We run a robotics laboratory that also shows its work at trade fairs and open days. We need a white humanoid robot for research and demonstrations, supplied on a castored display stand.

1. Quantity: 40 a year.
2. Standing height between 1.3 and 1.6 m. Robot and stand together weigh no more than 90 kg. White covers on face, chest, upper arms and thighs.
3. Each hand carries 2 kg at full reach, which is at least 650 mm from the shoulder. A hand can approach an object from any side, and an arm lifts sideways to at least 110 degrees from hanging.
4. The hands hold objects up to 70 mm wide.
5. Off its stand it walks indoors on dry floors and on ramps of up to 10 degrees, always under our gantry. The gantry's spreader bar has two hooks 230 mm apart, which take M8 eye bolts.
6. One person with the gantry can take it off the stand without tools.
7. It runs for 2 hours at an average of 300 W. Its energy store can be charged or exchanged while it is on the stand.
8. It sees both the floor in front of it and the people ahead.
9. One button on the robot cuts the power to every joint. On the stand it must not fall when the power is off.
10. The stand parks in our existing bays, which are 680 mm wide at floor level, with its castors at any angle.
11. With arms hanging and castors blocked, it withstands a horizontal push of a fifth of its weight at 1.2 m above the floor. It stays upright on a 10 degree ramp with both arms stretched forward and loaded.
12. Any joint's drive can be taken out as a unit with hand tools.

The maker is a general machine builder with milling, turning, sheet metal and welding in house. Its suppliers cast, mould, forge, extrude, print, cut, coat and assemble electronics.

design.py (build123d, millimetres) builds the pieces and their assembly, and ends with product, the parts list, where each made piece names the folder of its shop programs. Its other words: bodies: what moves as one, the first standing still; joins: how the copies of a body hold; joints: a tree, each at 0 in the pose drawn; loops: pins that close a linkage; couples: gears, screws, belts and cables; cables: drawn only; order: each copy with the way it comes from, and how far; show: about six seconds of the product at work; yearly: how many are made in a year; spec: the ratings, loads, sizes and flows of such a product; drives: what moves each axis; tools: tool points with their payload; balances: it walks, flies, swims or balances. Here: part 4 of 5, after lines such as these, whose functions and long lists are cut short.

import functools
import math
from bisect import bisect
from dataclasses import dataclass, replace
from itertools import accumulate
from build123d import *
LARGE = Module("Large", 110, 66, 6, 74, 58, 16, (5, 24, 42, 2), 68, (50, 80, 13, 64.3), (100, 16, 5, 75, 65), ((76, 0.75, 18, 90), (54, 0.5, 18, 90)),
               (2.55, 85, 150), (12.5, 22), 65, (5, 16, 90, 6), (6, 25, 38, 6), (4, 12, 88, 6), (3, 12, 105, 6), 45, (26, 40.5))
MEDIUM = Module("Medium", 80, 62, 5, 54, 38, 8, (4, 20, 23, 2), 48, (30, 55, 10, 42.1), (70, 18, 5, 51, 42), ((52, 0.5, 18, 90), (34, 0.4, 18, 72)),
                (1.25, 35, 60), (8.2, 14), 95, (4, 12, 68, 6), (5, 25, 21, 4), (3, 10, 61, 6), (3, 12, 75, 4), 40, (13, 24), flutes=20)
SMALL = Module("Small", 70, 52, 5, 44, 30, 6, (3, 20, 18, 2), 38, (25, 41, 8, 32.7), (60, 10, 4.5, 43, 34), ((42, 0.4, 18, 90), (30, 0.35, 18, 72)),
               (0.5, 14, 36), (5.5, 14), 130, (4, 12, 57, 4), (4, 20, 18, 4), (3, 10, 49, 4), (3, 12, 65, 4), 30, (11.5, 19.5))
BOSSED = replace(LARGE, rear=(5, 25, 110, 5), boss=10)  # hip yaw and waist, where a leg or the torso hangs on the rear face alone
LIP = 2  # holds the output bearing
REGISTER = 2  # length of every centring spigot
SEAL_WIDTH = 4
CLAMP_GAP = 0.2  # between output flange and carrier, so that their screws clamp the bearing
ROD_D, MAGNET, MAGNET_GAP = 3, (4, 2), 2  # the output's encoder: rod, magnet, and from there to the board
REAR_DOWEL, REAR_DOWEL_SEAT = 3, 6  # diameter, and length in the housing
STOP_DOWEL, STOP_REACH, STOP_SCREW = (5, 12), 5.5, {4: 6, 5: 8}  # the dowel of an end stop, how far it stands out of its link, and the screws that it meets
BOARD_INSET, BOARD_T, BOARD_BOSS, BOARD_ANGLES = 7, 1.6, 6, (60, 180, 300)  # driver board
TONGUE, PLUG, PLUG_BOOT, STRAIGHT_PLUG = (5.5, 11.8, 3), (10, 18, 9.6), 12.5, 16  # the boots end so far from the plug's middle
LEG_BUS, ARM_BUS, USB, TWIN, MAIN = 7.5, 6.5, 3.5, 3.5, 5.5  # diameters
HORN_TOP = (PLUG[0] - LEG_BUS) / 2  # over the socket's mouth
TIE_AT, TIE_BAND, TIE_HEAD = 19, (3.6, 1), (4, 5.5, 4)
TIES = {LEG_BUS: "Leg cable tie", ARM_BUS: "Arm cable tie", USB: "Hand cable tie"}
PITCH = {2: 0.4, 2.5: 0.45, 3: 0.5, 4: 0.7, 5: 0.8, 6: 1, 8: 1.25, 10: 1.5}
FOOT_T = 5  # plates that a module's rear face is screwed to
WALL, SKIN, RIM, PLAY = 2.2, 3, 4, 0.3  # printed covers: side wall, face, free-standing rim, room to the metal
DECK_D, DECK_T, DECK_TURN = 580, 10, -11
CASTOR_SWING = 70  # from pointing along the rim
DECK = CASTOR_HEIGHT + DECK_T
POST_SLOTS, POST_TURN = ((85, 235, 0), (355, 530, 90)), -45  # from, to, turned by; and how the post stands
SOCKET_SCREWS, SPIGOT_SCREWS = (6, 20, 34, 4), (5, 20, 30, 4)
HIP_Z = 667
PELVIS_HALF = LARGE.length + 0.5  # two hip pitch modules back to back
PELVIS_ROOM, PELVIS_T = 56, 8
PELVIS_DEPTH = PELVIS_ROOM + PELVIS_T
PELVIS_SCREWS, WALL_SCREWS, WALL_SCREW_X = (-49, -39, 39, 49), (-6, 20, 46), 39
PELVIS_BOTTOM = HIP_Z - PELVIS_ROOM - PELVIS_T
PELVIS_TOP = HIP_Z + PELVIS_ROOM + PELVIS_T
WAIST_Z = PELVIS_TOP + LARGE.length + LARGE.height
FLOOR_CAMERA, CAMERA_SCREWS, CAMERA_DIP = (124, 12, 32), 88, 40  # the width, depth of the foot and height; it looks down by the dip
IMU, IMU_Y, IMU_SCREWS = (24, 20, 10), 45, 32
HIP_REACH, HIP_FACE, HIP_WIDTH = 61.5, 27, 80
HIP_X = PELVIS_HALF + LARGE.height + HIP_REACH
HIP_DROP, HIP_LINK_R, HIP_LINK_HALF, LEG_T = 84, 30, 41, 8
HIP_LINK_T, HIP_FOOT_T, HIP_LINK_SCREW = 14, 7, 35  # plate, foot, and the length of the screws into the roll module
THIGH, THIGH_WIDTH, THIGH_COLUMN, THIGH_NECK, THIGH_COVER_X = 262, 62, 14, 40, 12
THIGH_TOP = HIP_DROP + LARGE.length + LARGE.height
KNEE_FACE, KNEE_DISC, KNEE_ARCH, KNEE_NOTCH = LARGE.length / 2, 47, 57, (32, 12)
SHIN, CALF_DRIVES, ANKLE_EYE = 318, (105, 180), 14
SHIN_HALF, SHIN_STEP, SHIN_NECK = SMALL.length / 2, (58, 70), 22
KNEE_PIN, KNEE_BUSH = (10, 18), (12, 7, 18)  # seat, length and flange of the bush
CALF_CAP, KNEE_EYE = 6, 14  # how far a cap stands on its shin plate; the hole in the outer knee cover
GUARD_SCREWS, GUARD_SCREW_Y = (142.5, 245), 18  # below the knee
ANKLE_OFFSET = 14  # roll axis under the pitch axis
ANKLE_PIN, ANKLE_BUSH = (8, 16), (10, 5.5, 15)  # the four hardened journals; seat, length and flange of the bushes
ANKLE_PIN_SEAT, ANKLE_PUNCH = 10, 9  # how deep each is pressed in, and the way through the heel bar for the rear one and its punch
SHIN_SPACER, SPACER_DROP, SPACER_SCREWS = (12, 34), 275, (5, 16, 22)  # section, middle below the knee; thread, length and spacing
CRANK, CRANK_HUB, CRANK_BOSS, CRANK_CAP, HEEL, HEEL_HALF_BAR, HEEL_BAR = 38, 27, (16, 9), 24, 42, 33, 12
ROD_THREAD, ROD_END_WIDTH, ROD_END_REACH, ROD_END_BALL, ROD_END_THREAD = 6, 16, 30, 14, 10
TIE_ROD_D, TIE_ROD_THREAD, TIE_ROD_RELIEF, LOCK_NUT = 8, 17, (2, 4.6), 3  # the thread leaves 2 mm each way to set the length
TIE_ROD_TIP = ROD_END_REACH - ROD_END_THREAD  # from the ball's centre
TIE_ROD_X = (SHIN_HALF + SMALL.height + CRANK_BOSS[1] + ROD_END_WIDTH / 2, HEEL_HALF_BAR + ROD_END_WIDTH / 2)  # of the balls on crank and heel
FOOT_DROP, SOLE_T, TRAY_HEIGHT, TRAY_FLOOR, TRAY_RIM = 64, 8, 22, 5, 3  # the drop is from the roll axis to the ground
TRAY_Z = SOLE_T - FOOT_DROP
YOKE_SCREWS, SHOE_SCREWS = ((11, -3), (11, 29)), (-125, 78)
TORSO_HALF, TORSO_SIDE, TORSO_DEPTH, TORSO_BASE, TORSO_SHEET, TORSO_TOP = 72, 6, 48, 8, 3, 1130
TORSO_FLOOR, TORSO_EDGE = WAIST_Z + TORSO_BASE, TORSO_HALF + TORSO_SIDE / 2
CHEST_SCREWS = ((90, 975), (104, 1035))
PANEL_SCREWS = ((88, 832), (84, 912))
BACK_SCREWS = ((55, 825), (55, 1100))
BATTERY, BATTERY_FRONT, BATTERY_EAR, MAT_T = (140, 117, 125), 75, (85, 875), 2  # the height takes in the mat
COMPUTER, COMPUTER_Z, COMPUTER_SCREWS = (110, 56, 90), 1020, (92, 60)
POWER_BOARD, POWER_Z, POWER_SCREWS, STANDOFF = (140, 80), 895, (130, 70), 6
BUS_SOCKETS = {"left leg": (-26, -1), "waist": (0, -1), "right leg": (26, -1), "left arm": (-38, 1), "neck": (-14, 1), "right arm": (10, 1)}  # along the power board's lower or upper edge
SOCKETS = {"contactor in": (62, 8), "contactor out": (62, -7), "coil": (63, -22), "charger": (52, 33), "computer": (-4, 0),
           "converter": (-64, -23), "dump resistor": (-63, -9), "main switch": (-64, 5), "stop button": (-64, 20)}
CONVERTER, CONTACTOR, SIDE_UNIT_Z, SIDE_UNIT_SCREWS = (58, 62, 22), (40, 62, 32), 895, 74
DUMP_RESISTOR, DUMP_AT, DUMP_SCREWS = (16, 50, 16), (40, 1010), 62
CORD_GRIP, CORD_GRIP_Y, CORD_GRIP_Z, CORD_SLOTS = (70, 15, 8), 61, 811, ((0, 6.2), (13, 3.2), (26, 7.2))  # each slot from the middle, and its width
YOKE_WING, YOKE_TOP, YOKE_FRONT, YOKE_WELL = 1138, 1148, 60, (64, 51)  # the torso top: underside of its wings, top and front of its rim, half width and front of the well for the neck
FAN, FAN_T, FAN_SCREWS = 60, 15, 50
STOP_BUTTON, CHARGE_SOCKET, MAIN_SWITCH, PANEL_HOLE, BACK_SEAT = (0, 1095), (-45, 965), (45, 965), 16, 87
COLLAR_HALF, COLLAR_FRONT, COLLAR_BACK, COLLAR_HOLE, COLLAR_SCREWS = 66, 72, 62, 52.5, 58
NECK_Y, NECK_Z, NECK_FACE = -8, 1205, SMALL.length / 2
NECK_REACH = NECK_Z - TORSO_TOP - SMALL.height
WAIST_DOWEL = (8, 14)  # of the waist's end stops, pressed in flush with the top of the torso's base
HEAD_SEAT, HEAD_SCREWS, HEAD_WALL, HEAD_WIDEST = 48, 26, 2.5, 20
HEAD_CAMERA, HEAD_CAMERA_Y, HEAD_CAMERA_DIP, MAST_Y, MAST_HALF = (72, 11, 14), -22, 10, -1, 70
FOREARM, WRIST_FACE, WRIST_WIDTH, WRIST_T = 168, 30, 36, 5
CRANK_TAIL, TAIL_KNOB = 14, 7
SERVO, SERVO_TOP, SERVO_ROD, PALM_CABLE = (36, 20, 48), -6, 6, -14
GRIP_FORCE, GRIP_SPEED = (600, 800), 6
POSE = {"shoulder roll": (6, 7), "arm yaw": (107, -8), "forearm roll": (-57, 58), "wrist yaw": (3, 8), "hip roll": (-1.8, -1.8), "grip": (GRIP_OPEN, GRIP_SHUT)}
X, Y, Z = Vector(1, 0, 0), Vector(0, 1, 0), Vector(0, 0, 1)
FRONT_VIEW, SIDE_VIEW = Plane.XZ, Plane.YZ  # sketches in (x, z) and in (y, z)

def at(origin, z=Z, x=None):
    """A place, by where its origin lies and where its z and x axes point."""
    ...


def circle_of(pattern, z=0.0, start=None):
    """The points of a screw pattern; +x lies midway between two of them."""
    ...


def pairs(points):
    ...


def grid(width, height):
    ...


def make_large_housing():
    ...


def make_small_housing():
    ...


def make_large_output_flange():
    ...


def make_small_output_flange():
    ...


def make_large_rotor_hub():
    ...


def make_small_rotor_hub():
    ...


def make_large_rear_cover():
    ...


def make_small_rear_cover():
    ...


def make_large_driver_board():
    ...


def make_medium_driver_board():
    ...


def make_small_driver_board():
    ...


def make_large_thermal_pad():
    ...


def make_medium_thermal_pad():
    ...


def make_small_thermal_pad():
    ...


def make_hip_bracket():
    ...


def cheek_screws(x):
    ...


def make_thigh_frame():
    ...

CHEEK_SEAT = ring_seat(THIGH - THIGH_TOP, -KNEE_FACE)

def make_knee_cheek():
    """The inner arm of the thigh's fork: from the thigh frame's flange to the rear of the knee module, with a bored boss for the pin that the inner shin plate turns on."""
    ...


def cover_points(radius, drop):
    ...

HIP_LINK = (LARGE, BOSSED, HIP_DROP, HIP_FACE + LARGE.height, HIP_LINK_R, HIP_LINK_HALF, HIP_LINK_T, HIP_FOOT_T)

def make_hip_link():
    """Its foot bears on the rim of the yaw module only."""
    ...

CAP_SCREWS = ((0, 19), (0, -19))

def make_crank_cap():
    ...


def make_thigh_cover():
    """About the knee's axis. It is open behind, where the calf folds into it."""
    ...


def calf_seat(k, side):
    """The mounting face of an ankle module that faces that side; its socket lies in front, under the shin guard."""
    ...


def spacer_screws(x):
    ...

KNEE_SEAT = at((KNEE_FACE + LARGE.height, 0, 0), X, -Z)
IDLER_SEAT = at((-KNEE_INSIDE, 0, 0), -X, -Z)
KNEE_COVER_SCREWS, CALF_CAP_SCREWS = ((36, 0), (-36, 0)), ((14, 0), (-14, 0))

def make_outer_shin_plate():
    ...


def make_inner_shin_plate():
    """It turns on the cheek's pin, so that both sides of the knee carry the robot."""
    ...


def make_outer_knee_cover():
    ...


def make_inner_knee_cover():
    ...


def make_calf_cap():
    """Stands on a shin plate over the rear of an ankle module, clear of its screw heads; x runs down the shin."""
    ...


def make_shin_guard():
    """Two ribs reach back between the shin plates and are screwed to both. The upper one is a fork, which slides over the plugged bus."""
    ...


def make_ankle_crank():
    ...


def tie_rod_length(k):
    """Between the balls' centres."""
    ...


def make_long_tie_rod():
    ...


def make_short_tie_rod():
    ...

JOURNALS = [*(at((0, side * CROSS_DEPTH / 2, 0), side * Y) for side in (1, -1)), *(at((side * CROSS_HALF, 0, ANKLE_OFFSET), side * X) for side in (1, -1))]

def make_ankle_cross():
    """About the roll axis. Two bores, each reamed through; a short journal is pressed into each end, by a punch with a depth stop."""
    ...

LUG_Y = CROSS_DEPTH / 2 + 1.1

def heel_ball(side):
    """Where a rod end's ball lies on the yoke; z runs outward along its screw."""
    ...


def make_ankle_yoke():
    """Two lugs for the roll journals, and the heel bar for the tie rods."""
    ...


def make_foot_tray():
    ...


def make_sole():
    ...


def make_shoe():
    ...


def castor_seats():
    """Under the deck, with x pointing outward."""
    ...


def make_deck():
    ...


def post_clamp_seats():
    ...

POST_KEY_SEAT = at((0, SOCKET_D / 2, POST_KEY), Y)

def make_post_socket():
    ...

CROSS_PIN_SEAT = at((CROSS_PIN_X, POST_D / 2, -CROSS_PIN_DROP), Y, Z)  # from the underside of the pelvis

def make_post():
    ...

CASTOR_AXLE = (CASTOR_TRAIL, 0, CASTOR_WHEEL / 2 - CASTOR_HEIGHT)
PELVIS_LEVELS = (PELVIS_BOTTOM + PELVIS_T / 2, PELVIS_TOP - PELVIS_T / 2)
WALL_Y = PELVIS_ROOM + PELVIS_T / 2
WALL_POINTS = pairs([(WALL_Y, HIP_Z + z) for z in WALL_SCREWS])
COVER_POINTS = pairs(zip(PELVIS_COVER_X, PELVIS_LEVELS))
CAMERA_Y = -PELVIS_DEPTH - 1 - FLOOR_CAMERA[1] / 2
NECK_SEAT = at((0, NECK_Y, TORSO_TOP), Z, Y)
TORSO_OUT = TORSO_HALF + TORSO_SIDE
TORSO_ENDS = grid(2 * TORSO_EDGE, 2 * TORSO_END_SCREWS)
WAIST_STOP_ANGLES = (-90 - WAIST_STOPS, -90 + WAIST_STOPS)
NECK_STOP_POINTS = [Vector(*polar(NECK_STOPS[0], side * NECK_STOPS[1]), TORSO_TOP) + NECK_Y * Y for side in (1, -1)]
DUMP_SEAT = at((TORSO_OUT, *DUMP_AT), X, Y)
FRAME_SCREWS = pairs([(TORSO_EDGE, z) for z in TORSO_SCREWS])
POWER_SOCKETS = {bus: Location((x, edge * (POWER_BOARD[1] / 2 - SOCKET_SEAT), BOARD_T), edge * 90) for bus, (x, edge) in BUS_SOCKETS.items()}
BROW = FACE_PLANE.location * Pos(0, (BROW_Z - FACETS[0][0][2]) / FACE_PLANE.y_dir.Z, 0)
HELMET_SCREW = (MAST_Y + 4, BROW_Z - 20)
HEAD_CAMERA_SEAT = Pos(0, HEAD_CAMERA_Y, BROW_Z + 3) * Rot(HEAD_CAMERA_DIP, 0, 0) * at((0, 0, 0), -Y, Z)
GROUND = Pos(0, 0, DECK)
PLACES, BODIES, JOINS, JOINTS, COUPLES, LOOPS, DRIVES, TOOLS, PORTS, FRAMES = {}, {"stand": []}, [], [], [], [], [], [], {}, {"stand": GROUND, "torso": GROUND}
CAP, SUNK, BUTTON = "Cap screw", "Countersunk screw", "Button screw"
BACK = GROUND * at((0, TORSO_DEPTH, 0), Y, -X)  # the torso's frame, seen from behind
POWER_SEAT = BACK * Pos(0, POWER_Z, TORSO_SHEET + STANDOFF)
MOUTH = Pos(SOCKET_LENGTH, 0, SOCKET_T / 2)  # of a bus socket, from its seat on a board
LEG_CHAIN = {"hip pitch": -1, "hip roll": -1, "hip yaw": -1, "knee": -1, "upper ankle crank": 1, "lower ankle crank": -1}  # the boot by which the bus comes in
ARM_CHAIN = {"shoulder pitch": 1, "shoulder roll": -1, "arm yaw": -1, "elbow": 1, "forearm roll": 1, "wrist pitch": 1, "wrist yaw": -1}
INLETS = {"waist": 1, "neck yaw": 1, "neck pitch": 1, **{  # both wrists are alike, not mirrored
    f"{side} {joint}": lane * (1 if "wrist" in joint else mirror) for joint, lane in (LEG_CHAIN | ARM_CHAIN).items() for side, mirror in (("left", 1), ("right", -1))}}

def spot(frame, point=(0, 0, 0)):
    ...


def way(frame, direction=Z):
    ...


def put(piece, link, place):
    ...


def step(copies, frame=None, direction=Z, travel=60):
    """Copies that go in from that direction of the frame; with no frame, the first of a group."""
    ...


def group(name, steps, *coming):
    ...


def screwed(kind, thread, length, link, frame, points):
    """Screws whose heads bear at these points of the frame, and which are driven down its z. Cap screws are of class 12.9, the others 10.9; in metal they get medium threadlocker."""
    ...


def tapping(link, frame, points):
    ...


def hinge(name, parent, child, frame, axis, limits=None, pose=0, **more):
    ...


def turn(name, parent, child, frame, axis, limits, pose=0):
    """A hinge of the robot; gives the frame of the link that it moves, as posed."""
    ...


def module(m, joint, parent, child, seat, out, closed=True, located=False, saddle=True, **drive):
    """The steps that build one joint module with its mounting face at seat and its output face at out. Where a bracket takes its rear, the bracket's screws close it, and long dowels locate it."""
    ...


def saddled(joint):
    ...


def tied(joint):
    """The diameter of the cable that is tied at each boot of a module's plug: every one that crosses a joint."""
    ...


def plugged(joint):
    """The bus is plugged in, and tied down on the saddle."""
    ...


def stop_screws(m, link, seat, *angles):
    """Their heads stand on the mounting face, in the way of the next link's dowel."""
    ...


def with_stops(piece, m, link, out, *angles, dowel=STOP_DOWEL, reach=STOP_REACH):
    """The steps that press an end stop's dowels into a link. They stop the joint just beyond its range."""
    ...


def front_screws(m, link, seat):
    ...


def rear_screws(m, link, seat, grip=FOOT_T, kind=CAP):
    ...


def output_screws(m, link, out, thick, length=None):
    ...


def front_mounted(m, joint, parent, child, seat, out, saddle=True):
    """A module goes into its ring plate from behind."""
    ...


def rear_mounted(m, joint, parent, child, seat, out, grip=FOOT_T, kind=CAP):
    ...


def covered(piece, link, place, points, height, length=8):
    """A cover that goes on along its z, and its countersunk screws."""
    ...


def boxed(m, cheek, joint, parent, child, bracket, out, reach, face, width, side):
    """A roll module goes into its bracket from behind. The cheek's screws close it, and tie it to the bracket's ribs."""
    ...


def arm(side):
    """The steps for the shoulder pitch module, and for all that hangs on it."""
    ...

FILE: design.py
def tie_rod_steps(name, k, side, shin, crank_link, foot):
    """The rod from ankle crank k, on that side of the shin, to the heel."""
    frame, rod_link = FRAMES[shin], f"{name} {('long', 'short')[k]} tie rod"
    top, heel = Vector(side * TIE_ROD_X[0], CRANK, -CALF_DRIVES[k]), Vector(side * TIE_ROD_X[1], HEEL, -SHIN)
    JOINTS.append({"name": rod_link, "type": "ball", "on": crank_link, "moves": rod_link, "at": spot(frame, top), "axis": way(frame, (heel - top).normalized())})
    LOOPS.append({"between": [rod_link, foot], "type": "ball", "at": spot(frame, heel)})
    across = Y.cross(top - heel)
    ends = [frame * at(top, heel - top, across), frame * at(heel, top - heel, across)]
    steps, screws = [step(put(("Long tie rod", "Short tie rod")[k], rod_link, ends[0]))], []
    for end, ball, link in zip(ends, (frame * at(top, side * X), FRAMES[foot] * heel_ball(side)), (crank_link, foot)):
        steps.append(step(put("Lock nut", rod_link, end * Pos(0, 0, ROD_END_REACH)), end, -Z, 15))
        steps.append(step([put("Rod end eye", rod_link, end), put("Rod end ball", link, ball)], end, -Z, 15))
        screws.append(screwed(BUTTON, ROD_THREAD, 25, link, ball, [(0, 0, ROD_END_WIDTH / 2)]))
    return [*group(rod_link, steps, frame, side * X, 30), *screws]


def leg(side):
    """The steps for the hip pitch module, and for all that hangs on it."""
    name, pose = "left" if side > 0 else "right", {key: both[side > 0] for key, both in POSE.items()}
    hip, link, thigh, shin, cross, foot = (f"{name} {what}" for what in ("hip", "hip link", "thigh", "shin", "ankle cross", "foot"))
    pitch, roll, yaw, knee, ankle_pitch, ankle_roll = (f"{name} {what}" for what in ("hip pitch", "hip roll", "hip yaw", "knee", "ankle pitch", "ankle roll"))
    f1 = turn(pitch, "stand", hip, GROUND * Pos(side * HIP_X, 0, HIP_Z), -X, (-90, 90))
    f2 = turn(roll, hip, link, f1, -side * Y, (-15, 35), pose["hip roll"])
    f3 = turn(yaw, link, thigh, f2, side * Z, (-40, 40))
    f4 = turn(knee, thigh, shin, f3 * Pos(0, 0, -THIGH), X, (0, 135))
    f5 = turn(ankle_pitch, shin, cross, f4 * Pos(0, 0, -SHIN), X, (-45, 30))
    f6 = turn(ankle_roll, cross, foot, f5 * Pos(0, 0, -ANKLE_OFFSET), Y, (-20, 20))
    # Each range is that of its axis alone. The leg rolls fully inward with the hip bent up to 35 degrees; with the toe fully up the foot rolls 8, and fully down 16
    out1, out2, out3 = f1 * at((-side * HIP_REACH, 0, 0), side * X, -Y), f2 * at((0, -HIP_LINK[3], 0), -Y, -Z), f3 * at((0, 0, -THIGH_TOP), -Z, side * X)
    plates = f4 * Rot(0, 0, 90 - 90 * side)  # its +x is the leg's outer side
    out4, ankle, seats, modules, cranks = plates * KNEE_SEAT, f5 * Pos(0, 0, -ANKLE_OFFSET), [], [], []
    for k, facing in enumerate((side, -side)):
        crank_link, seat = f"{name} {('upper', 'lower')[k]} ankle crank", f4 * calf_seat(k, facing)
        out = seat * Location((0, 0, SMALL.height), 180)
        hinge(crank_link, shin, crank_link, seat, facing * Z)
        seats.append(seat)
        modules.append(module(SMALL, crank_link, shin, crank_link, seat, out, False))
        # Both motors work both axes: together they pitch the foot, against each other they roll it, so pitch and roll share the torque. Each is listed with one axis
        DRIVES[-1].update({"joint": (ankle_pitch, ankle_roll)[k], "with": (ankle_roll, ankle_pitch)[k], "rated": 2 * SMALL.torque[1], "peak": 2 * SMALL.torque[2], "speed": 5 * SMALL.rpm})
        cranks += [step(put("Ankle crank", crank_link, out), out, Z, 15), output_screws(SMALL, crank_link, out, FOOT_T), *covered("Crank cap", crank_link, out, CAP_SCREWS, FOOT_T + SKIN),
                   *tie_rod_steps(name, k, facing, shin, crank_link, foot)]
    outer, inner, yoke, block_ = put("Outer shin plate", shin, plates), put("Inner shin plate", shin, plates), put("Ankle yoke", foot, f6), put("Ankle cross", cross, ankle)
    shin_bushes = [put("Ankle bush", shin, plates * at((s * SHIN_HALF, 0, -SHIN), -s * X)) for s in (1, -1)]
    knee_bush, cheek, knee_pin = put("Knee bush", shin, plates * IDLER_SEAT * Rot(180, 0, 0)), put("Knee cheek", thigh, out3), put("Knee pin {}x{}".format(*KNEE_PIN), thigh, out3 * CHEEK_SEAT * Rot(180, 0, 0))
    yoke_bushes = [put("Ankle bush", foot, f6 * at((0, s * LUG_Y, 0), -s * Y)) for s in (1, -1)]
    journals = [put("Dowel {}x{}".format(*ANKLE_PIN), cross, ankle * mouth * Pos(0, 0, -ANKLE_PIN_SEAT)) for mouth in JOURNALS]
    spacer_sides = [step([put("{} M{}x{}".format(SUNK, *SPACER_SCREWS), shin, plates * p) for p in spacer_screws(s * (SHIN_HALF + FOOT_T))], plates, s * X, 18) for s in (1, -1)]
    tray, sole = put("Foot tray", foot, f6), put("Sole", foot, f6 * Pos(0, 0, -FOOT_DROP))
    JOINS.extend([[shin_bushes[0], outer, "press"], [shin_bushes[1], inner, "press"], *([bush, yoke, "press"] for bush in yoke_bushes), *([pin, block_, "press"] for pin in journals), [sole, tray, "glue"]])
    JOINS.extend([[knee_bush, inner, "press"], [knee_pin, cheek, "press"]])
    under = f6 * Rot(0, 180, 0)
    cross_steps = [step(yoke), *({"put": [bush], "path": [way(f6, -s * 8 * Y), way(f6, 40 * Z)]} for bush, s in zip(yoke_bushes, (1, -1))),
                   step(block_, f6, Z, 40), *(step(pin, ankle * mouth, Z, 50) for pin, mouth in zip(journals, JOURNALS))]
    shoe_steps = [step(tray), step(put("Shoe", foot, f6), f6, Z, 70), tapping(foot, under, [(0, y, -TRAY_Z - 3) for y in SHOE_SCREWS])]
    inward = (plates, -X, 70)
    outer_half = [step(outer), step(shin_bushes[0], *inward), *group(f"{name} upper ankle module", modules[0], *inward), front_screws(SMALL, shin, seats[0]),
                  *group(f"{name} lower ankle module", modules[1], *inward), rear_screws(SMALL, shin, seats[1]),
                  step(put("Shin spacer", shin, plates), *inward), spacer_sides[0], *group(cross, cross_steps, *inward)]
    inner_half = [*group(f"{name} inner shin plate", [step(inner), step([shin_bushes[1], knee_bush], plates, X, 10)], plates, -X, 30), front_screws(SMALL, shin, seats[1]), rear_screws(SMALL, shin, seats[0]),
                  spacer_sides[1], *plugged(f"{name} upper ankle crank"), *plugged(f"{name} lower ankle crank"),
                  step(put("Shin guard", shin, f4), f4, -Y, 70), *(tapping(shin, f4 * at((s * (SHIN_HALF + FOOT_T), -GUARD_SCREW_Y, 0), s * X, -Z), [(z, 0, 0) for z in GUARD_SCREWS]) for s in (1, -1)),
                  *group(f"{name} shoe", shoe_steps, f6, -Z, 90), screwed(SUNK, 5, 12, foot, under, [(*p, -TRAY_Z) for p in pairs(YOKE_SCREWS)]), step(sole, f6, -Z, 15)]
    for s, drop in zip((-1, 1), CALF_DRIVES):
        inner_half += covered("Calf cap", shin, plates * at((s * (SHIN_HALF + FOOT_T), 0, -drop), s * X, -Z), CALF_CAP_SCREWS, CALF_CAP, 10)
    knee_frame = f3 * Pos(0, 0, -THIGH)
    knee_seat = knee_frame * at((side * KNEE_FACE, 0, 0), side * X, Z)
    leg_steps = [step(put("Hip link", link, out2)), *rear_mounted(BOSSED, yaw, link, thigh, f2 * at((0, 0, -HIP_DROP - LARGE.length), -Z, Y), out3, HIP_FOOT_T), *plugged(yaw),
                 step(put("Thigh frame", thigh, out3), out3, Z, 20), output_screws(LARGE, thigh, out3, LEG_T),
                 *group(knee + " module", module(LARGE, knee, thigh, shin, knee_seat, out4, False, True), knee_seat, -Z, LARGE.length + 30), front_screws(LARGE, thigh, knee_seat), *plugged(knee),
                 *group(f"{name} knee cheek", [step(cheek), step(knee_pin, knee_seat, -Z, 20)], knee_seat, -Z, 20), rear_screws(LARGE, thigh, knee_seat),
                 step([put(f"{CAP} M4x12", thigh, out3 * seat) for seat in cheek_screws(-KNEE_FACE - FOOT_T)], knee_seat, -Z, 14),
                 *group(shin, outer_half, out4, Z, 130), output_screws(LARGE, shin, out4, LEG_T), *inner_half, *cranks,
                 *covered("Outer knee cover", shin, out4, KNEE_COVER_SCREWS, LEG_T + SKIN), *covered("Inner knee cover", shin, plates * IDLER_SEAT, KNEE_COVER_SCREWS, LEG_T + SKIN),
                 step(put("Thigh cover", thigh, knee_frame), f3, -Y, 100),
                 screwed(CAP, 3, 8, thigh, f3 * at((0, -THIGH_WIDTH / 2 - SKIN, -THIGH_TOP - LEG_T / 2), -Y, X), [(x, 0, 0) for x in (THIGH_COVER_X, -THIGH_COVER_X)])]
    pitch_steps = front_mounted(LARGE, pitch, "stand", hip, GROUND * at((side * PELVIS_HALF, 0, HIP_Z), side * X, Y), out1, False)
    return pitch_steps, [step(put("Hip bracket", hip, out1), out1, Z, 20), output_screws(LARGE, hip, out1, LARGE.plate),
                         *boxed(LARGE, "Hip cheek", roll, hip, link, out1, out2, HIP_REACH, HIP_FACE, HIP_WIDTH, side),
                         *group(f"{name} leg", leg_steps, out2, Z, 220), output_screws(LARGE, link, out2, HIP_LINK_T, HIP_LINK_SCREW),
                         *covered("Hip cover", link, out2, cover_points(HIP_LINK_R, HIP_DROP), HIP_LINK_T + SKIN)]


def stand():
    under, post = GROUND * Rot(180, 0, 0), put("Stand post", "stand", GROUND * Rot(0, 0, POST_TURN))
    steps = [step(put("Stand deck", "stand", GROUND))]
    for k, seat in enumerate(castor_seats(), 1):
        swivel = GROUND * seat * Rot(0, 0, 90 + CASTOR_SWING)
        axle = swivel * at(CASTOR_AXLE, Y)
        hinge(f"castor {k} swivel", "stand", f"castor {k}", swivel, Z)
        hinge(f"castor {k} axle", f"castor {k}", f"castor {k} wheels", axle, Z)
        steps.append(step([put("Castor stem", "stand", swivel), put("Castor hood", f"castor {k}", swivel), put("Castor wheels", f"castor {k} wheels", axle)], swivel, -Z, 20))
    return [*steps, step(put("Post socket", "stand", GROUND), GROUND, Z, 20), screwed(CAP, *SOCKET_SCREWS[:2], "stand", under, circle_of(SOCKET_SCREWS, DECK_T)), step(post, GROUND, Z, 60),
            step(put("Post key screw", "stand", GROUND * POST_KEY_SEAT), GROUND * POST_KEY_SEAT, Z, 12), *(step(put("Post set screw", "stand", GROUND * seat), GROUND * seat, Z, 10) for seat in post_clamp_seats())]


def pelvis(hips):
    """A box of six plates round the two hip pitch modules, with the waist module on top."""
    bottom, top, imu = GROUND * Pos(0, 0, PELVIS_LEVELS[0]), GROUND * Pos(0, 0, PELVIS_LEVELS[1]), GROUND * Location((0, IMU_Y, PELVIS_BOTTOM + PELVIS_T), 90)
    corners, waist_seat = [(*p, PELVIS_T / 2) for p in grid(2 * WALL_SCREW_X, 2 * WALL_Y)], GROUND * at((0, 0, PELVIS_TOP + LARGE.length), Z, Y)
    steps = group("pelvis bottom", [step(put("Pelvis bottom", "stand", bottom)), step(put("Stand spigot", "stand", GROUND * Pos(0, 0, PELVIS_BOTTOM)), GROUND, -Z, 10),
                                    screwed(SUNK, *SPIGOT_SCREWS[:2], "stand", bottom, circle_of(SPIGOT_SCREWS, PELVIS_T / 2)),
                                    step(put("Inertial sensor", "stand", imu), imu, Z, 10), screwed(CAP, 3, 8, "stand", imu, [(0, s * IMU_SCREWS / 2, SKIN) for s in (1, -1)]),
                                    step([put("Pelvis wall", "stand", GROUND * Rot(0, 0, spin)) for spin in (0, 180)], GROUND, Z, 20), screwed(BUTTON, 4, 16, "stand", bottom * Rot(180, 0, 0), corners)])
    for side, hip in hips.items():
        frame = GROUND * Rot(0, 0, 90 - 90 * side)
        steps += [*group(f"pelvis side {side}", [step(put("Pelvis side", "stand", frame)), *hip], frame, X, 140),
                  screwed(BUTTON, 4, 16, "stand", frame * SIDE_VIEW.location, [(*p, PELVIS_HALF + LARGE.plate) for p in WALL_POINTS])]
    waist = rear_mounted(BOSSED, "waist", "stand", "torso", waist_seat, GROUND * Pos(0, 0, WAIST_Z), PELVIS_T, SUNK)
    steps += [*group("pelvis top", [step(put("Pelvis top", "stand", top)), *waist, stop_screws(LARGE, "stand", waist_seat, 90, 270)], GROUND, Z, 20), screwed(BUTTON, 4, 16, "stand", top, corners)]
    steps += [screwed(SUNK, 3, 12, "stand", GROUND * Rot(0, 0, spin) * SIDE_VIEW.location, [(y, PELVIS_LEVELS[1], PELVIS_HALF + LARGE.plate) for y in PELVIS_SCREWS]) for spin in (0, 180)]
    return steps + saddled("left hip pitch") + saddled("right hip pitch") + [each for joint in ("left hip pitch", "right hip pitch", "waist") for each in plugged(joint)]


def pelvis_covers():
    rear, camera = GROUND * Rot(0, 0, 180), GROUND * Pos(0, 0, PELVIS_TOP)
    front = [step(put("Pelvis front cover", "stand", GROUND)), step(put("Floor camera", "stand", camera), GROUND, Z, 10),
             screwed(CAP, 3, 8, "stand", camera * Rot(0, 180, 0), [(s * CAMERA_SCREWS / 2, CAMERA_Y, SKIN) for s in (1, -1)])]
    points = [(*p, PELVIS_DEPTH + SKIN) for p in COVER_POINTS]
    return [*group("pelvis front", front, GROUND, -Y, 40), step(put("Pelvis rear cover", "stand", rear), rear, -Y, 40), *(screwed(CAP, 3, 8, "stand", frame * FRONT_VIEW.location, points) for frame in (GROUND, rear))]


def head():
    """The steps for the neck yaw module, and for all above it."""
    f1 = turn("neck yaw", "torso", "neck", GROUND * Pos(0, NECK_Y, NECK_Z), Z, (-90, 90))
    f2 = turn("neck pitch", "neck", "head", f1, X, (-30, 30))
    out1, out2, seat = f1 * Pos(0, 0, -NECK_REACH), f2 * at((NECK_FACE + SMALL.height, 0, 0), X, Z), f1 * at((NECK_FACE, 0, 0), X, Y)
    helmet, pane, camera = put("Helmet", "head", f2), put("Brow window", "head", f2 * BROW * Pos(0, 0, -1.7)), f2 * HEAD_CAMERA_SEAT
    JOINS.append([pane, helmet, "glue"])
    return [*front_mounted(SMALL, "neck yaw", "torso", "neck", GROUND * NECK_SEAT, out1), *plugged("neck yaw")], [
        step(put("Neck bracket", "neck", out1), out1, Z, 20), output_screws(SMALL, "neck", out1, WRIST_T),
        *group("neck pitch module", module(SMALL, "neck pitch", "neck", "head", seat, out2, False, saddle=False), seat, -Z, 70), front_screws(SMALL, "neck", seat),
        {"put": [put("Neck cowl", "neck", f1)], "path": [way(f1, -60 * X), way(f1, 100 * Z)]}, rear_screws(SMALL, "neck", seat), *saddled("neck pitch"), *plugged("neck pitch"),
        step(put("Head bracket", "head", out2), out2, Z, 80), output_screws(SMALL, "head", out2, WRIST_T), *covered("Neck cap", "head", out2, CAP_SCREWS, WRIST_T + SKIN)], [
        step(put("Skull", "head", f2), f2, Z, 20), screwed(CAP, 4, 10, "head", f2, [(*p, HEAD_SEAT + FOOT_T) for p in grid(HEAD_SCREWS, HEAD_SCREWS)]),
        step(put("Head camera", "head", camera), camera, Z, 20), tapping("head", camera, [(0, s * (HEAD_CAMERA[0] / 2 + 5), SKIN) for s in (1, -1)]),
        *group("helmet", [step(helmet), step(pane, f2 * BROW, -Z, 30)], f2, Vector(0, -0.96, 0.28), 160),
        *(tapping("head", f2 * at((s * (MAST_HALF + SKIN), *HELMET_SCREW), s * X), [(0, 0, 0)]) for s in (1, -1))]


def torso_back():
    """The rear sheet, with computer, fan and power board."""
    fan = BACK * Pos(0, COMPUTER_Z, TORSO_SHEET)
    hinge("fan", "torso", "fan rotor", fan, Z)
    PORTS.update({bus + " bus": ("torso", POWER_SEAT * seat * MOUTH) for bus, seat in POWER_SOCKETS.items()})
    mouths = [PORTS[bus + " bus"][1] for bus in POWER_SOCKETS]
    power, dock, sockets = put("Power board", "torso", POWER_SEAT), put("Battery dock", "torso", GROUND), [put("Bus socket", "torso", mouth) for mouth in mouths]
    sheet, grip = put("Torso back", "torso", BACK), put("Cord grip", "torso", GROUND * Pos(0, TORSO_DEPTH + TORSO_SHEET, CORD_GRIP_Z))
    JOINS.extend([[grip, sheet, "glue"], *([part, power, "solder"] for part in (dock, *sockets))])
    return [step(sheet), step(grip, BACK, Z, 10), step(put("Computer", "torso", BACK * Pos(0, COMPUTER_Z) * Rot(180, 0, 0)), BACK, -Z, 10),
            screwed(CAP, 3, 8, "torso", fan, grid(*COMPUTER_SCREWS)), step([put("Fan frame", "torso", fan), put("Fan rotor", "fan rotor", fan)], fan, Z, 10),
            screwed(CAP, 3, 18, "torso", fan, [(*p, FAN_T) for p in grid(FAN_SCREWS, FAN_SCREWS)]),
            step([put("Standoff", "torso", POWER_SEAT * Pos(*p, -STANDOFF)) for p in grid(*POWER_SCREWS)], BACK, Z, 10),
            *group("power board", [step(power), step(sockets, BACK, Z, 10), step(dock, BACK, -Z, 10)], BACK, Z, 30), screwed(CAP, 3, 6, "torso", POWER_SEAT, [(*p, BOARD_T) for p in grid(*POWER_SCREWS)]),
            *(step(put("Straight bus plug", "torso", mouth), mouth, X, 7) for mouth in mouths)]


def torso_top(neck):
    """With the neck yaw module, and its end stops."""
    plate, dowels = put("Torso top", "torso", GROUND), [put("Dowel {}x{}".format(*STOP_DOWEL), "torso", GROUND * Pos(p)) for p in NECK_STOP_POINTS]
    JOINS.extend([dowel, plate, "press"] for dowel in dowels)
    return [step(plate), step(dowels, GROUND, Z, 10), *neck]

def torso_frame(shoulders, neck):
    """A box on the waist's output, with the shoulder and neck modules and the electrics."""
    base, front, resistor = GROUND * Pos(0, 0, WAIST_Z), GROUND * FRONT_VIEW.offset(TORSO_DEPTH).location, GROUND * DUMP_SEAT
    steps = with_stops("Torso base", LARGE, "torso", base, *WAIST_STOP_ANGLES, dowel=WAIST_DOWEL, reach=WAIST_DOWEL[1] - TORSO_BASE)
    for side, shoulder in shoulders.items():
        frame = GROUND * Rot(0, 0, 90 - 90 * side)
        unit = frame * at((TORSO_OUT, 0, SIDE_UNIT_Z), X, Y)
        steps += group(f"torso side {side}", [step(put("Torso side", "torso", frame)), *shoulder, step(put("Converter" if side > 0 else "Contactor", "torso", unit), unit, Z, 10),
                                              screwed(CAP, 3, 8, "torso", unit, [(0, s * SIDE_UNIT_SCREWS / 2, SKIN) for s in (1, -1)])], GROUND, Z, 20)
    steps += [screwed(BUTTON, 4, 16, "torso", base * Rot(180, 0, 0), TORSO_ENDS),
              step(put("Dump resistor", "torso", resistor), resistor, Z, 10), screwed(CAP, 3, 8, "torso", resistor, [(0, s * DUMP_SCREWS / 2, SKIN) for s in (1, -1)])]
    frame_points, mat = [(*p, TORSO_SHEET) for p in FRAME_SCREWS], put("Battery mat", "torso", GROUND * Pos(0, 0, TORSO_FLOOR))
    JOINS.append([mat, "Torso base-1", "glue"])
    return [*group("torso frame", steps, GROUND, Z, 20), output_screws(LARGE, "torso", base, TORSO_BASE), step(mat, GROUND, Z, 10),
            *group("torso top", torso_top(neck), GROUND, Z, 70), screwed(CAP, 4, 25, "torso", GROUND, [(*p, YOKE_TOP) for p in TORSO_ENDS]),
            step(put("Torso front", "torso", front), front, Z, 10), screwed(CAP, 3, 8, "torso", front, frame_points),
            *group("torso back", torso_back(), BACK, Z, 70), screwed(CAP, 3, 8, "torso", BACK, frame_points)]


def torso_shells():
    """The battery goes in last, by its door."""
    front, behind = GROUND * FRONT_VIEW.offset(TORSO_DEPTH).location, GROUND * at((0, -TORSO_DEPTH, 0), Y, -X)
    chest, belly, rear, loins = (put(piece, "torso", GROUND) for piece in ("Chest shell", "Lower chest shell", "Back shell", "Lower back shell"))
    JOINS.extend([[belly, chest, "glue"], [loins, rear, "glue"]])
    back_steps = [step(rear), step(loins, GROUND, -Y, 100)]
    for piece, (x, z) in (("Emergency stop button", STOP_BUTTON), ("Main switch", MAIN_SWITCH), ("Charge socket", CHARGE_SOCKET)):
        seat = GROUND * at((x, BACK_SEAT, z), Y)
        back_steps += [step(put(piece, "torso", seat), seat, Z, 35), step(put("Panel nut", "torso", seat * Pos(0, 0, -SKIN - 3)), seat, -Z, 25)]
    return [*group("chest", [step(chest), step(belly, GROUND, Y, 105)], GROUND, -Y, 110), tapping("torso", behind, pairs(CHEST_SCREWS)),
            *group("back", back_steps, GROUND, Y, 110), screwed(CAP, 3, 8, "torso", BACK, [(*p, TORSO_SHEET + FOOT_T) for p in pairs(BACK_SCREWS)]),
            step(put("Battery", "torso", GROUND), GROUND, -Y, 150), screwed(CAP, 3, 6, "torso", front, [(*p, TORSO_SHEET + SKIN) for p in pairs([BATTERY_EAR])]),
            step(put("Abdomen panel", "torso", GROUND), GROUND, -Y, 70), screwed(CAP, 3, 8, "torso", front, [(*p, TORSO_SHEET + FOOT_T) for p in pairs(PANEL_SCREWS)])]


def robot():
    """The whole order of assembly."""
    hinge("waist", "stand", "torso", GROUND * Pos(0, 0, WAIST_Z), Z, (-60, 60))
    on_stand, legs, arms, (neck_yaw, neck, skull) = stand(), {side: leg(side) for side in (1, -1)}, {side: arm(side) for side in (1, -1)}, head()
    lock = GROUND * Pos(0, 0, PELVIS_BOTTOM) * CROSS_PIN_SEAT
    pin = put("Lock pin", "stand", lock)
    JOINS.append([pin, "Stand post-1", "snap"])
    return [*on_stand, *group("pelvis", pelvis({side: steps[0] for side, steps in legs.items()}), GROUND, Z, 60), step(pin, lock, Z, 60),
            *legs[1][1], *legs[-1][1], *pelvis_covers(), *torso_frame({side: steps[0] for side, steps in arms.items()}, neck_yaw), *neck,
            step(put("Collar", "torso", GROUND), GROUND, Z, 140), screwed(CAP, 3, 8, "torso", GROUND, [(s * COLLAR_SCREWS, NECK_Y, TORSO_TOP + SMALL.plate + SKIN) for s in (1, -1)]),
            *torso_shells(), *skull, *arms[1][1], *arms[-1][1]]


ORDER = robot()



CABLES = []
WAYS = {  # the points on the way to each unit, in the frames of the links that carry them; one without a side serves both
    "left hip pitch": {"torso": [(42, 93, 778)], "stand": [(48, 106, 776), (49, 147, 745), (15, 117, 720), (9, 98, 720)]},
    "right hip pitch": {"torso": [(-35, 93, 780), (-39, 103, 779)], "stand": [(-54, 128, 771), (-36, 131, 714), (-18, 114, 715), (-11, 97, 718)]},
    "waist": {"torso": [(-2, 68, 791)], "stand": [(11, 115, 782), (36, 128, 787), (71, 106, 769), (59, 75, 747)]},
    "hip roll": {"stand": [(17, 70, 623), (44, 82, 630), (51, 84, 646), (52, 83, 658), (78, 65, 745)], "hip": [(-66, 54, 87), (-54, 3, 104), (-12, 17, 87), (-5, 26, 78)]},
    "hip yaw": {"hip": [(64, 39, 28), (70, 74, -9)], "hip link": [(43, 66, -84)]},
    "knee": {"hip link": [(-46, 57, -103)], "thigh": [(-40, 37, -165), (-16, 24, -179), (18, -11, -178), (17, -30, -181), (-8, -46, -193)]},
    "upper ankle crank": {"thigh": [(-24, 46, -214), (-18, 69, -253)], "shin": [(-17, 22, -69), (-18, 2, -61), (-20, -26, -62)]},
    "lower ankle crank": {"shin": [(-15, -40, -133), (-12, -40, -136), (12, -40, -149), (15, -40, -152)]},
    "left shoulder pitch": {"torso": [(87, 52, 1052)]},
    "right shoulder pitch": {"torso": [(-37, 71, 995), (-86, 58, 1046)]},
    "shoulder roll": {"torso": [(108, 37, 1142), (123, 36, 1138), (145, 49, 1125)], "shoulder": [(-25, 79, 76), (-20, 43, 103), (-14, 21, 70), (-10, 24, 61)]},
    "arm yaw": {"shoulder": [(60, 40, 16), (69, 64, 6), (69, 84, -5), (69, 97, -26)], "shoulder link": [(62, 93, -57), (56, 73, -71), (44, 53, -70)]},  # it curls up behind the cheek as the arm rises
    "left elbow": {"shoulder link": [(-43, 48, -82), (-44, 52, -101)], "upper arm": [(-9, 74, -154), (-18, 60, -201)]},
    "right elbow": {"shoulder link": [(48, 52, -80), (48, 60, -97), (-24, 58, -123)], "upper arm": [(34, 51, -147), (20, 56, -168), (21, 47, -192)]},
    "forearm roll": {"upper arm": [(-30, -38, -214), (-37, -45, -225)], "forearm": [(-53, -2, -24)]},
    "left wrist pitch": {"forearm": [(46, 58, -80), (32, 80, -95), (-18, 61, -109)], "wrist": [(-18, -43, -129)]},
    "right wrist pitch": {"forearm": [(-39, 45, -73), (-41, 63, -96), (-7, 73, -110), (49, 44, -114)], "wrist": [(-16, -43, -134)]},
    "wrist yaw": {"wrist": [(-22, -48, -215), (-40, -65, -228), (-65, -75, -221)], "wrist link": [(-81, -68, -31), (-76, -46, -13), (-56, -29, -13), (-37, -22, -32)]},
    "grip": {"hand": [(-73, -19, -40), (-71, -4, -57)]},
    "neck yaw": {"torso": [(19, 71, 988), (18, 78, 1034), (40, 65, 1058), (44, 49, 1072)]},
    "neck pitch": {"torso": [(-42, 48, 1086), (-33, 72, 1094), (-16, 76, 1102)], "neck": [(3, 50, -68)]},
    "contactor in": {"torso": [(-88, 54, 903)]},
    "contactor out": {"torso": [(-88, 54, 888)]},
    "coil": {"torso": [(-84, 76, 873), (-79, 79, 873), (-70, 79, 873)]},
    "converter": {"torso": [(83, 79, 875), (73, 80, 873)]},
    "computer supply": {"torso": [(73, 14, 978)]},
    "dump resistor": {"torso": [(89, 63, 908), (77, 82, 897), (69, 82, 890)]},
    "main switch": {"torso": [(54, 52, 957), (70, 60, 945), (71, 83, 910)]},
    "stop button": {"torso": [(11, 51, 1091), (37, 63, 1075), (57, 72, 969), (57, 85, 938)]},
    "charge socket": {"torso": [(-50, 54, 960), (-60, 55, 953), (-67, 68, 950), (-60, 81, 944), (-55, 82, 935)]},
    "fan": {"torso": [(-28, 51, 1073), (-42, 35, 1076)]},
    "CAN": {"torso": [(1, 83, 904), (-15, 79, 933), (-29, 42, 951)]},
    "head camera": {"head": [(0, 14, 101), (0, 32, 52)], "neck": [(11, 64, 5), (7, 49, -28)], "torso": [(13, 40, 1132), (22, 58, 1100), (46, 39, 1090)]},
    "floor camera": {"stand": [(-80, -63, 740), (-62, -9, 737), (-55, 78, 743), (-27, 104, 769), (-19, 82, 788)]},
    "inertial sensor": {"stand": [(0, 75, 629), (0, 83, 682), (0, 124, 716), (5, 131, 750)], "torso": [(14, 82, 782)]},
}


def outlet(link, point, direction, frame=None):
    """Where a cable leaves a unit."""
    return [(link, Vector(spot(frame or FRAMES[link], point)), Vector(way(frame or FRAMES[link], direction)))]


def module_outlet(joint, lane):
    """One of the two boots of its plug, and on through the tie."""
    link, mouth, d = *PORTS[joint], tied(joint).get(lane)
    x, stations = (HORN_TOP + d / 2, (PLUG_BOOT, TIE_AT + TIE_BAND[0] / 2)) if d else (PLUG[0] / 2, (PLUG_BOOT,))
    return [end for y in stations for end in outlet(link, (x, lane * y, 0), lane * Y, mouth)]


def gripped(x, *heights):
    """Straight down through the cord grip."""
    return [end for z in heights for end in outlet("torso", (x, CORD_GRIP_Y, CORD_GRIP_Z + z), -Z)]


def bus_outlet(bus):
    x, edge = BUS_SOCKETS[bus]
    return outlet("torso", (STRAIGHT_PLUG, 0, 0), X, PORTS[bus + " bus"][1]) + (gripped(-x, 0) if edge < 0 else [])


def pelvis_port(x):
    """From the computer down behind the power board, and through the cord grip."""
    behind = [end for z in (POWER_Z + POWER_BOARD[1] / 2, POWER_Z - POWER_BOARD[1] / 2 + 5) for end in outlet("torso", (x, TORSO_DEPTH + TORSO_SHEET + STANDOFF / 2, z), -Z)]
    return outlet("torso", (x, 34, COMPUTER_Z - COMPUTER[2] / 2), -Z) + behind + gripped(x, CORD_GRIP[2], 0)


def socket_outlet(socket, direction=Y, height=10):
    """A plug or a cable lug on the power board."""
    return outlet("torso", Vector(spot(POWER_SEAT, (*SOCKETS[socket], BOARD_T + height))) - DECK * Z, direction)


def cable(name, d, start, finish, side="", flip=1, sheath="black rubber"):
    """Between its ends it passes each point of its way along the circle through that point and its neighbours."""
    own = WAYS.get(f"{side} {name}")
    points = [*start]
    for link, spots in (own or WAYS.get(name, {})).items():
        link = link if link in FRAMES else f"{side} {link}"
        points += [(link, Vector(spot(FRAMES[link], ((1 if own else flip) * x, y, z))), None) for x, y, z in spots]
    points += [(link, point, -out) for link, point, out in reversed(finish)]
    through = []
    for k, (link, point, direction) in enumerate(points):
        if direction is None:
            before, after = point - points[k - 1][1], points[k + 1][1] - point
            direction = before / before.dot(before) + after / after.dot(after)
        through.append([link, [round(v, 2) for v in point], [round(v, 4) for v in direction.normalized()]])
    CABLES.append({"d": d, "finish": sheath, "through": through})


def chain(bus, d, joints, side="", mirror=1):
    """One bus, from the power board from module to module; gives the last plug's free boot, which ends the CAN pair in 120 ohm."""
    start = bus_outlet(bus)
    for joint in joints:
        flip, name = 1 if "wrist" in joint else mirror, f"{side} {joint}".strip()
        cable(joint, d, start, module_outlet(name, INLETS[name]), side, flip)
        start = module_outlet(name, -INLETS[name])
    return start


def wiring():
    for side, mirror in (("left", 1), ("right", -1)):
        chain(f"{side} leg", LEG_BUS, LEG_CHAIN, side, mirror)
        hand, palm = PORTS[f"{side} grip"]
        cable("grip", USB, chain(f"{side} arm", ARM_BUS, ARM_CHAIN, side, mirror), outlet(hand, (0, SERVO[1] / 2, PALM_CABLE), Y, palm), side)
    chain("waist", ARM_BUS, ["waist"])
    chain("neck", ARM_BUS, ["neck yaw", "neck pitch"])
    below, above = COMPUTER_Z - COMPUTER[2] / 2, COMPUTER_Z + COMPUTER[2] / 2
    panel = lambda x, z: outlet("torso", (x, BACK_SEAT - 22, z), -Y)
    contactor = lambda out, socket: outlet("torso", (-TORSO_OUT - out, CONTACTOR[0] / 2, POWER_Z + SOCKETS[socket][1]), Y)
    for name, d, start, finish in (
            ("contactor in", MAIN, contactor(20, "contactor in"), socket_outlet("contactor in", -X, 7)),
            ("contactor out", MAIN, contactor(20, "contactor out"), socket_outlet("contactor out", -X, 7)),
            ("coil", TWIN, contactor(12, "coil"), socket_outlet("coil")),
            ("converter", TWIN, outlet("torso", (TORSO_OUT + 11, CONVERTER[0] / 2, SIDE_UNIT_Z - 22), Y), socket_outlet("converter")),
            ("computer supply", TWIN, outlet("torso", (TORSO_OUT + 11, 14, SIDE_UNIT_Z + CONVERTER[1] / 2), Z), outlet("torso", (COMPUTER[0] / 2, 14, below + 15), X)),
            ("dump resistor", TWIN, outlet("torso", (0, -DUMP_RESISTOR[1] / 2, DUMP_RESISTOR[2] - 4), -Y, GROUND * DUMP_SEAT), socket_outlet("dump resistor", height=13)),
            ("main switch", TWIN, panel(*MAIN_SWITCH), socket_outlet("main switch")),
            ("stop button", USB, panel(*STOP_BUTTON), socket_outlet("stop button")),
            ("charge socket", TWIN, panel(*CHARGE_SOCKET), socket_outlet("charger", height=13)),
            ("fan", TWIN, outlet("torso", (-20, TORSO_DEPTH + TORSO_SHEET + FAN_T / 2, COMPUTER_Z + FAN / 2), Z), outlet("torso", (-46, 30, above), Z)),
            ("CAN", MAIN, socket_outlet("computer", height=8), outlet("torso", (-30, 24, below), -Z)),
            ("head camera", USB, outlet("head", (-HEAD_CAMERA[2] / 2, 0, HEAD_CAMERA[1] / 2), -X, FRAMES["head"] * HEAD_CAMERA_SEAT), outlet("torso", (46, 30, above), Z)),
            ("floor camera", USB, outlet("stand", (3 - FLOOR_CAMERA[0] / 2, CAMERA_Y, PELVIS_TOP + 10), -X), pelvis_port(-CORD_SLOTS[1][0])),
            ("inertial sensor", USB, outlet("stand", (0, IMU_Y + IMU[1] / 2, PELVIS_BOTTOM + PELVIS_T + IMU[2] / 2), Y), pelvis_port(CORD_SLOTS[1][0]))):
        cable(name, d, start, finish)


wiring()

# ---- What every piece is ----

ALU, HARD_ALU, BLACK, WHITE = "aluminium 6061-T6", "aluminium 7075-T6", "#1b1b1d anodised aluminium", "#efede6 paint"
MADE = {
    (ALU, BLACK): [f"{m.case} {what}" for m in (BOSSED, LARGE, MEDIUM, SMALL) for what in ("housing", "rear cover")] + [
        "Pelvis side", "Pelvis wall", "Pelvis top", "Pelvis bottom", "Torso base", "Torso side", "Torso top", "Torso front", "Torso back", "Hip cheek", "Shoulder cheek", "Shin spacer", "Foot tray", "Post socket", "Stand spigot"],
    (HARD_ALU, BLACK): [
        "Hip bracket", "Hip link", "Thigh frame", "Knee cheek", "Outer shin plate", "Inner shin plate", "Ankle crank", "Ankle cross", "Ankle yoke",
        "Shoulder bracket", "Shoulder link", "Upper arm frame", "Forearm link", "Wrist bracket", "Wrist link", "Hand link", "Gripper finger", "Neck bracket", "Head bracket"],
    (HARD_ALU, "aluminium"): [f"{m.name} {what}" for m in (LARGE, MEDIUM, SMALL) for what in ("output flange", "rotor hub")],
    (HARD_ALU, WHITE): ["Palm half", "Gripper crank", "Gripper link"],
    ("brass C360", "brass"): ["Gripper yoke"],
    ("stainless steel 303", "bright steel"): ["Long tie rod", "Short tie rod"],
    ("mild steel S235", "#1d1d21 paint"): ["Stand deck"],  # its weight keeps the stand upright
    (ALU, "#1d1d21 paint"): ["Stand post"],
    ("PA12", WHITE): [
        "Chest shell", "Lower chest shell", "Back shell", "Lower back shell", "Helmet",
        "Shoulder cover", "Front sleeve", "Rear sleeve", "Forearm cover", "Wrist cover", "Wrist cap", "Hip cover", "Thigh cover", "Outer knee cover", "Inner knee cover", "Calf cap", "Crank cap", "Shoe"],
    ("PA12", "#1e1e1f paint"): ["Skull", "Neck cowl", "Neck cap", "Collar", "Abdomen panel", "Pelvis front cover", "Pelvis rear cover", "Shin guard", "Camera bracket"],
    ("PA12", "#202020 plastic"): [f"{m.name} cable saddle" for m in (LARGE, MEDIUM, SMALL)],
    ("acrylic", "#3a3832 plastic"): ["Brow window"],
    ("rubber", "black rubber"): ["Sole", "Finger pad", "Battery mat", "Cord grip"],
    ("silicone", "grey rubber"): [f"{m.name} thermal pad" for m in (LARGE, MEDIUM, SMALL)],  # soft gap filler, 5 W/m K
    ("FR4", "green"): [*(f"{m.name} driver board" for m in (LARGE, MEDIUM, SMALL)), "Power board"],
}


def bought(name, material, finish, grams, threads=()):
    return {"bought": name, "material": material, "finish": finish, "grams": grams, **({"threads": list(threads)} if threads else {})}


def thread(d, start, end, male=False, pitch=None):
    return {"male": male, "d": d, "pitch": pitch or PITCH[d], "from": list(start), "to": list(end)}


def module_parts(m, grams):
    """The bought parts of one size of module; grams in the order in which they stand here."""
    motor = f"frameless torque motor {m.motor[0]} x {m.motor[1]}, bore {m.motor[4]}, {m.torque[0]} N m, 48 V, with thermistor, terminal pins and locating notch"
    reducer = f"two-stage planetary reducer set {m.gears[0][0]}, {m.ratio} to 1, {m.torque[1]} N m, peak {m.torque[2]} N m"
    roller = "crossed roller bearing {} x {} x {}, split inner ring".format(*m.bearing)
    taps = [thread(m.output[0], p, (*p[:2], -m.seat)) for p in circle_of(m.output, -LIP - REGISTER - CLAMP_GAP)]
    parts = (("motor stator", motor, "laminated silicon steel", "steel", ()), ("motor windings", motor, "copper, potted", "copper", ()), ("motor rotor", motor, "steel ring with neodymium magnets", "nickel", ()),
             ("reducer ring gear", reducer, "alloy steel", "grey steel", ()), ("reducer planet carrier", reducer, "alloy steel", "bright steel", taps), ("reducer sun shaft", reducer, "alloy steel", "bright steel", ()),
             ("crossed roller outer ring", roller, "bearing steel", "ground steel", ()), ("crossed roller inner ring", roller, "bearing steel", "ground steel", ()),
             ("output seal", f"shaft seal {m.flange} x {m.seal} x {SEAL_WIDTH}", "rubber NBR", "black rubber", ()),
             ("encoder rod", f"ground rod {ROD_D} h8 x {m.rod}, stainless A4, not magnetic", "stainless steel 316", "bright steel", ()))
    return {f"{m.name} {what}": bought(name, material, finish, mass, threads) for (what, name, material, finish, threads), mass in zip(parts, grams)}


ROTOR_BEARING_NAME, CASTOR, ROD_END = "double-row angular contact ball bearing 3801, 12 x 21 x 7", "hooded equipment castor, two wheels 60, stem M8 x 12, 50 kg", "female rod end M6, bore 6, high misalignment, tilts 25 degrees"
BUS_CONNECTOR = "keyed and latched board connector with its moulded plug, 60 V 40 A and CAN"
SERVO_NAME, FAN_NAME = f"linear servo actuator 48 V, 12 mm stroke, {GRIP_FORCE[0]} N, {GRIP_SPEED} mm/s, lead screw, with encoder, end stops and CAN", "axial fan 60 x 60 x 15, 12 V 1.6 W, 28 m3/h"
DOWELS = (LARGE.dowels[:2], MEDIUM.dowels[:2], SMALL.dowels[:2], (REAR_DOWEL, 12), STOP_DOWEL, WAIST_DOWEL, ANKLE_PIN)
PANEL_THREAD = [thread(PANEL_HOLE, (0, 0, 0), (0, 0, -12), True, 1)]
STANDARDS = {CAP: "ISO4762", SUNK: "ISO10642", BUTTON: "ISO7380", "Cover screw": "ISO10642"}
PIECES = {
    **{name: {"folder": name.lower().replace(" ", "_"), "material": material, "finish": finish} for (material, finish), names in MADE.items() for name in names},
    **module_parts(LARGE, (310, 125, 137, 230, 338, 14, 157, 113, 6, 2.5)),
    **module_parts(MEDIUM, (195, 48, 93, 115, 119, 13, 71, 49, 4, 2.2)),
    **module_parts(SMALL, (84, 30, 49, 75, 65, 10, 29, 21, 3, 1.7)),
    "Rotor bearing outer ring": bought(ROTOR_BEARING_NAME, "bearing steel", "ground steel", 5),
    "Rotor bearing inner ring": bought(ROTOR_BEARING_NAME, "bearing steel", "ground steel", 3),
    "Rotor code disc": bought("magnetic code disc 30 x 16 x 2, two nonius tracks of 32 and 31 pole pairs, on a steel back", "steel, bonded ferrite", "dark grey plastic", 5),
    "Output encoder magnet": bought("encoder magnet 4 x 2, magnetised across", "neodymium", "nickel", 0.2),
    "Bus socket": bought(BUS_CONNECTOR, "PA6, gilt brass", "#202020 plastic", 2),
    "Bus plug": bought(BUS_CONNECTOR, "PA6, gilt brass", "#202020 plastic", 5),
    "Straight bus plug": bought(BUS_CONNECTOR, "PA6, gilt brass", "#202020 plastic", 5),
    **{name: {**bought("cable tie 140 x 3.6, 180 N", "PA66", "black plastic", 0.3), "flexible": True} for name in TIES.values()},
    "Motor pin socket": bought("board socket for a 1.5 mm pin, with spring fingers, 25 A", "brass, gilt", "gold", 0.1),
    "Gripper servo case": bought(SERVO_NAME, "aluminium", "black plastic", 70),
    "Gripper servo rod": bought(SERVO_NAME, "stainless steel", "bright steel", 8, [thread(4, (0, 0, TAIL_KNOB / 2 + 3), (0, 0, -2), True)]),
    "Rod end eye": bought(ROD_END, "steel", "blackened steel", 19, [thread(ROD_THREAD, (0, 0, ROD_END_REACH), (0, 0, TIE_ROD_TIP - 2))]),
    "Rod end ball": bought(ROD_END, "bearing steel", "chrome", 8),
    "Ankle bush": bought("flanged plain bush 8 x 10 x 5.5, flange 15, plastic", "filled pa6 with solid lubricant", "dark grey plastic", 0.4),
    "Knee bush": bought("flanged plain bush 10 x 12 x 7, flange 18, plastic", "filled pa6 with solid lubricant", "dark grey plastic", 0.6),
    "Lock pin": bought("ball lock pin 8 x 50, T handle, stainless, 28 kN double shear", "stainless steel 304", "blackened steel", 37),
    "Castor stem": bought(CASTOR, "zinc steel", "zinc steel", 25, [thread(8, (0, 0, 0), (0, 0, DECK_T + 2), True)]),
    "Castor hood": bought(CASTOR, "pa6", "black plastic", 40),
    "Castor wheels": bought(CASTOR, "pa6", "black plastic", 56),
    "Battery": bought("lithium-ion battery pack 13S3P, 48 V 13 Ah, 630 Wh, with protection board, thermistor, 60 A fuse and keyed docking socket", "cells in a PC case", "#2a2d33 plastic", 3300),
    "Battery dock": bought("keyed battery docking plug for a board, 2 poles, 60 V 60 A", "PA6, gilt brass", "#202020 plastic", 12),
    "Dump resistor": bought("aluminium-housed resistor 5.6 ohm 50 W, with thermal cut-out and lead", "aluminium", "aluminium", 32),
    "Computer": bought("embedded computer with CAN, USB and radio, 12 V 40 W", "aluminium", "dark grey paint", 620, [thread(3, (*p, 0), (*p, 7)) for p in grid(*COMPUTER_SCREWS)]),
    "Converter": bought("DC-DC converter 48 V to 12 V, 10 A", "aluminium, potted", "aluminium", 170),
    "Contactor": bought("DC contactor 48 V 100 A, with pre-charge and coil suppressor", "PBT, copper", "black plastic", 190),
    "Inertial sensor": bought("inertial sensor, 6 axes, 5 V, USB", "aluminium", "#c0281e paint", 15),
    "Floor camera": bought("stereo depth camera 124 mm, 5 V, USB", "aluminium", "#b9b9b6 paint", 115, [thread(3, (x, CAMERA_Y, 0), (x, CAMERA_Y, 7)) for x in (CAMERA_SCREWS / 2, -CAMERA_SCREWS / 2)]),
    "Head camera": bought("stereo depth camera module 72 mm, 5 V, USB", "aluminium", "dark grey paint", 30),
    "Fan frame": bought(FAN_NAME, "pbt, glass-filled", "black plastic", 24),
    "Fan rotor": bought(FAN_NAME, "pbt, glass-filled", "dark grey plastic", 17),
    "Emergency stop button": bought("short-body emergency stop switch, bush M16, mushroom 30, two NC contacts", "pa6", "red plastic", 16, PANEL_THREAD),
    "Main switch": bought("latching push switch 16 mm, 48 V 3 A", "stainless steel", "bright steel", 14, PANEL_THREAD),
    "Charge socket": bought("circular connector GX16, 2 pins, 54.6 V 5 A", "zinc", "nickel", 12, PANEL_THREAD),
    "Panel nut": bought("panel nut M16 x 1", "brass", "nickel", 3, [thread(PANEL_HOLE, (0, 0, 0), (0, 0, 3), False, 1)]),
    "Standoff": bought("hexagon standoff M3 x 6, male and female", "brass", "brass", 1, [thread(3, (0, 0, 0), (0, 0, -TORSO_SHEET), True), thread(3, (0, 0, STANDOFF), (0, 0, 1))]),
    "Tapping screw": {"bought": "TAPPING 2.9x13"},
    "Post set screw": {"bought": "ISO4026 M5x5", "finish": "blackened steel"},
    "Post key screw": {"bought": "ISO4026 M5x10", "finish": "blackened steel"},
    "Lock nut": {"bought": "ISO4035 M6", "finish": "blackened steel"},
    **{name: {"bought": "ISO2338 " + name.split()[-1]} for name in PLACES if " pin " in name and name[-1].isdigit()},
    **{f"Dowel {d}x{length}": bought(f"hardened dowel pin {d} m6 x {length}, steel, ISO 8734", "hardened steel, 60 HRC", "ground steel", round(d * d * length / 162, 1)) for d, length in DOWELS},
    **{name: {"bought": f"{standard} {name.split()[-1]}", "finish": "bright steel" if kind == "Cover screw" else "blackened steel"} for kind, standard in STANDARDS.items() for name in PLACES if name.startswith(kind)},
}
for k, name in enumerate(("Long tie rod", "Short tie rod")):
    PIECES[name]["threads"] = [thread(ROD_THREAD, (0, 0, tip + inward * (TIE_ROD_THREAD - TIE_ROD_RELIEF[0])), (0, 0, tip), True) for tip, inward in ((TIE_ROD_TIP, 1), (tie_rod_length(k) - TIE_ROD_TIP, -1))]


def placed(name, piece):
    return [place * piece for place in PLACES[name]]


if __name__ == "__main__":
    assembly = Compound(children=[
        *placed("Stand post", make_post()),  # Stand post
        *placed("Stand deck", make_deck()),  # Stand deck
        *placed("Post socket", make_post_socket()),  # Post socket
        *placed("Small housing", make_small_housing()),  # Small housing
        *placed("Small rear cover", make_small_rear_cover()),  # Small rear cover
        *placed("Small driver board", make_small_driver_board()),  # Small driver board
        *placed("Medium driver board", make_medium_driver_board()),  # Medium driver board
        *placed("Large driver board", make_large_driver_board()),  # Large driver board
        *placed("Small output flange", make_small_output_flange()),  # Small output flange
        *placed("Small rotor hub", make_small_rotor_hub()),  # Small rotor hub
        *placed("Small thermal pad", make_small_thermal_pad()),  # Small thermal pad
        *placed("Medium thermal pad", make_medium_thermal_pad()),  # Medium thermal pad
        *placed("Large thermal pad", make_large_thermal_pad()),  # Large thermal pad
        *placed("Ankle crank", make_ankle_crank()),  # Ankle crank
        *placed("Crank cap", make_crank_cap()),  # Crank cap
        *placed("Long tie rod", make_long_tie_rod()),  # Long tie rod
        *placed("Short tie rod", make_short_tie_rod()),  # Short tie rod
        *placed("Outer shin plate", make_outer_shin_plate()),  # Outer shin plate
        *placed("Inner shin plate", make_inner_shin_plate()),  # Inner shin plate
        *placed("Ankle yoke", make_ankle_yoke()),  # Ankle yoke
        *placed("Ankle cross", make_ankle_cross()),  # Ankle cross
        *placed("Foot tray", make_foot_tray()),  # Foot tray
        *placed("Sole", make_sole()),  # Sole
        *placed("Shoe", make_shoe()),  # Shoe
        *placed("Shin guard", make_shin_guard()),  # Shin guard
        *placed("Calf cap", make_calf_cap()),  # Calf cap
        *placed("Hip link", make_hip_link()),  # Hip link
        *placed("Large housing", make_large_housing()),  # Large housing
        *placed("Large rear cover", make_large_rear_cover()),  # Large rear cover
        *placed("Large output flange", make_large_output_flange()),  # Large output flange
        *placed("Large rotor hub", make_large_rotor_hub()),  # Large rotor hub
        *placed("Knee cheek", make_knee_cheek()),  # Knee cheek
        *placed("Thigh frame", make_thigh_frame()),  # Thigh frame
        *placed("Outer knee cover", make_outer_knee_cover()),  # Outer knee cover
        *placed("Inner knee cover", make_inner_knee_cover()),  # Inner knee cover
        *placed("Thigh cover", make_thigh_cover()),  # Thigh cover
        *placed("Hip bracket", make_hip_bracket()),  # Hip bracket
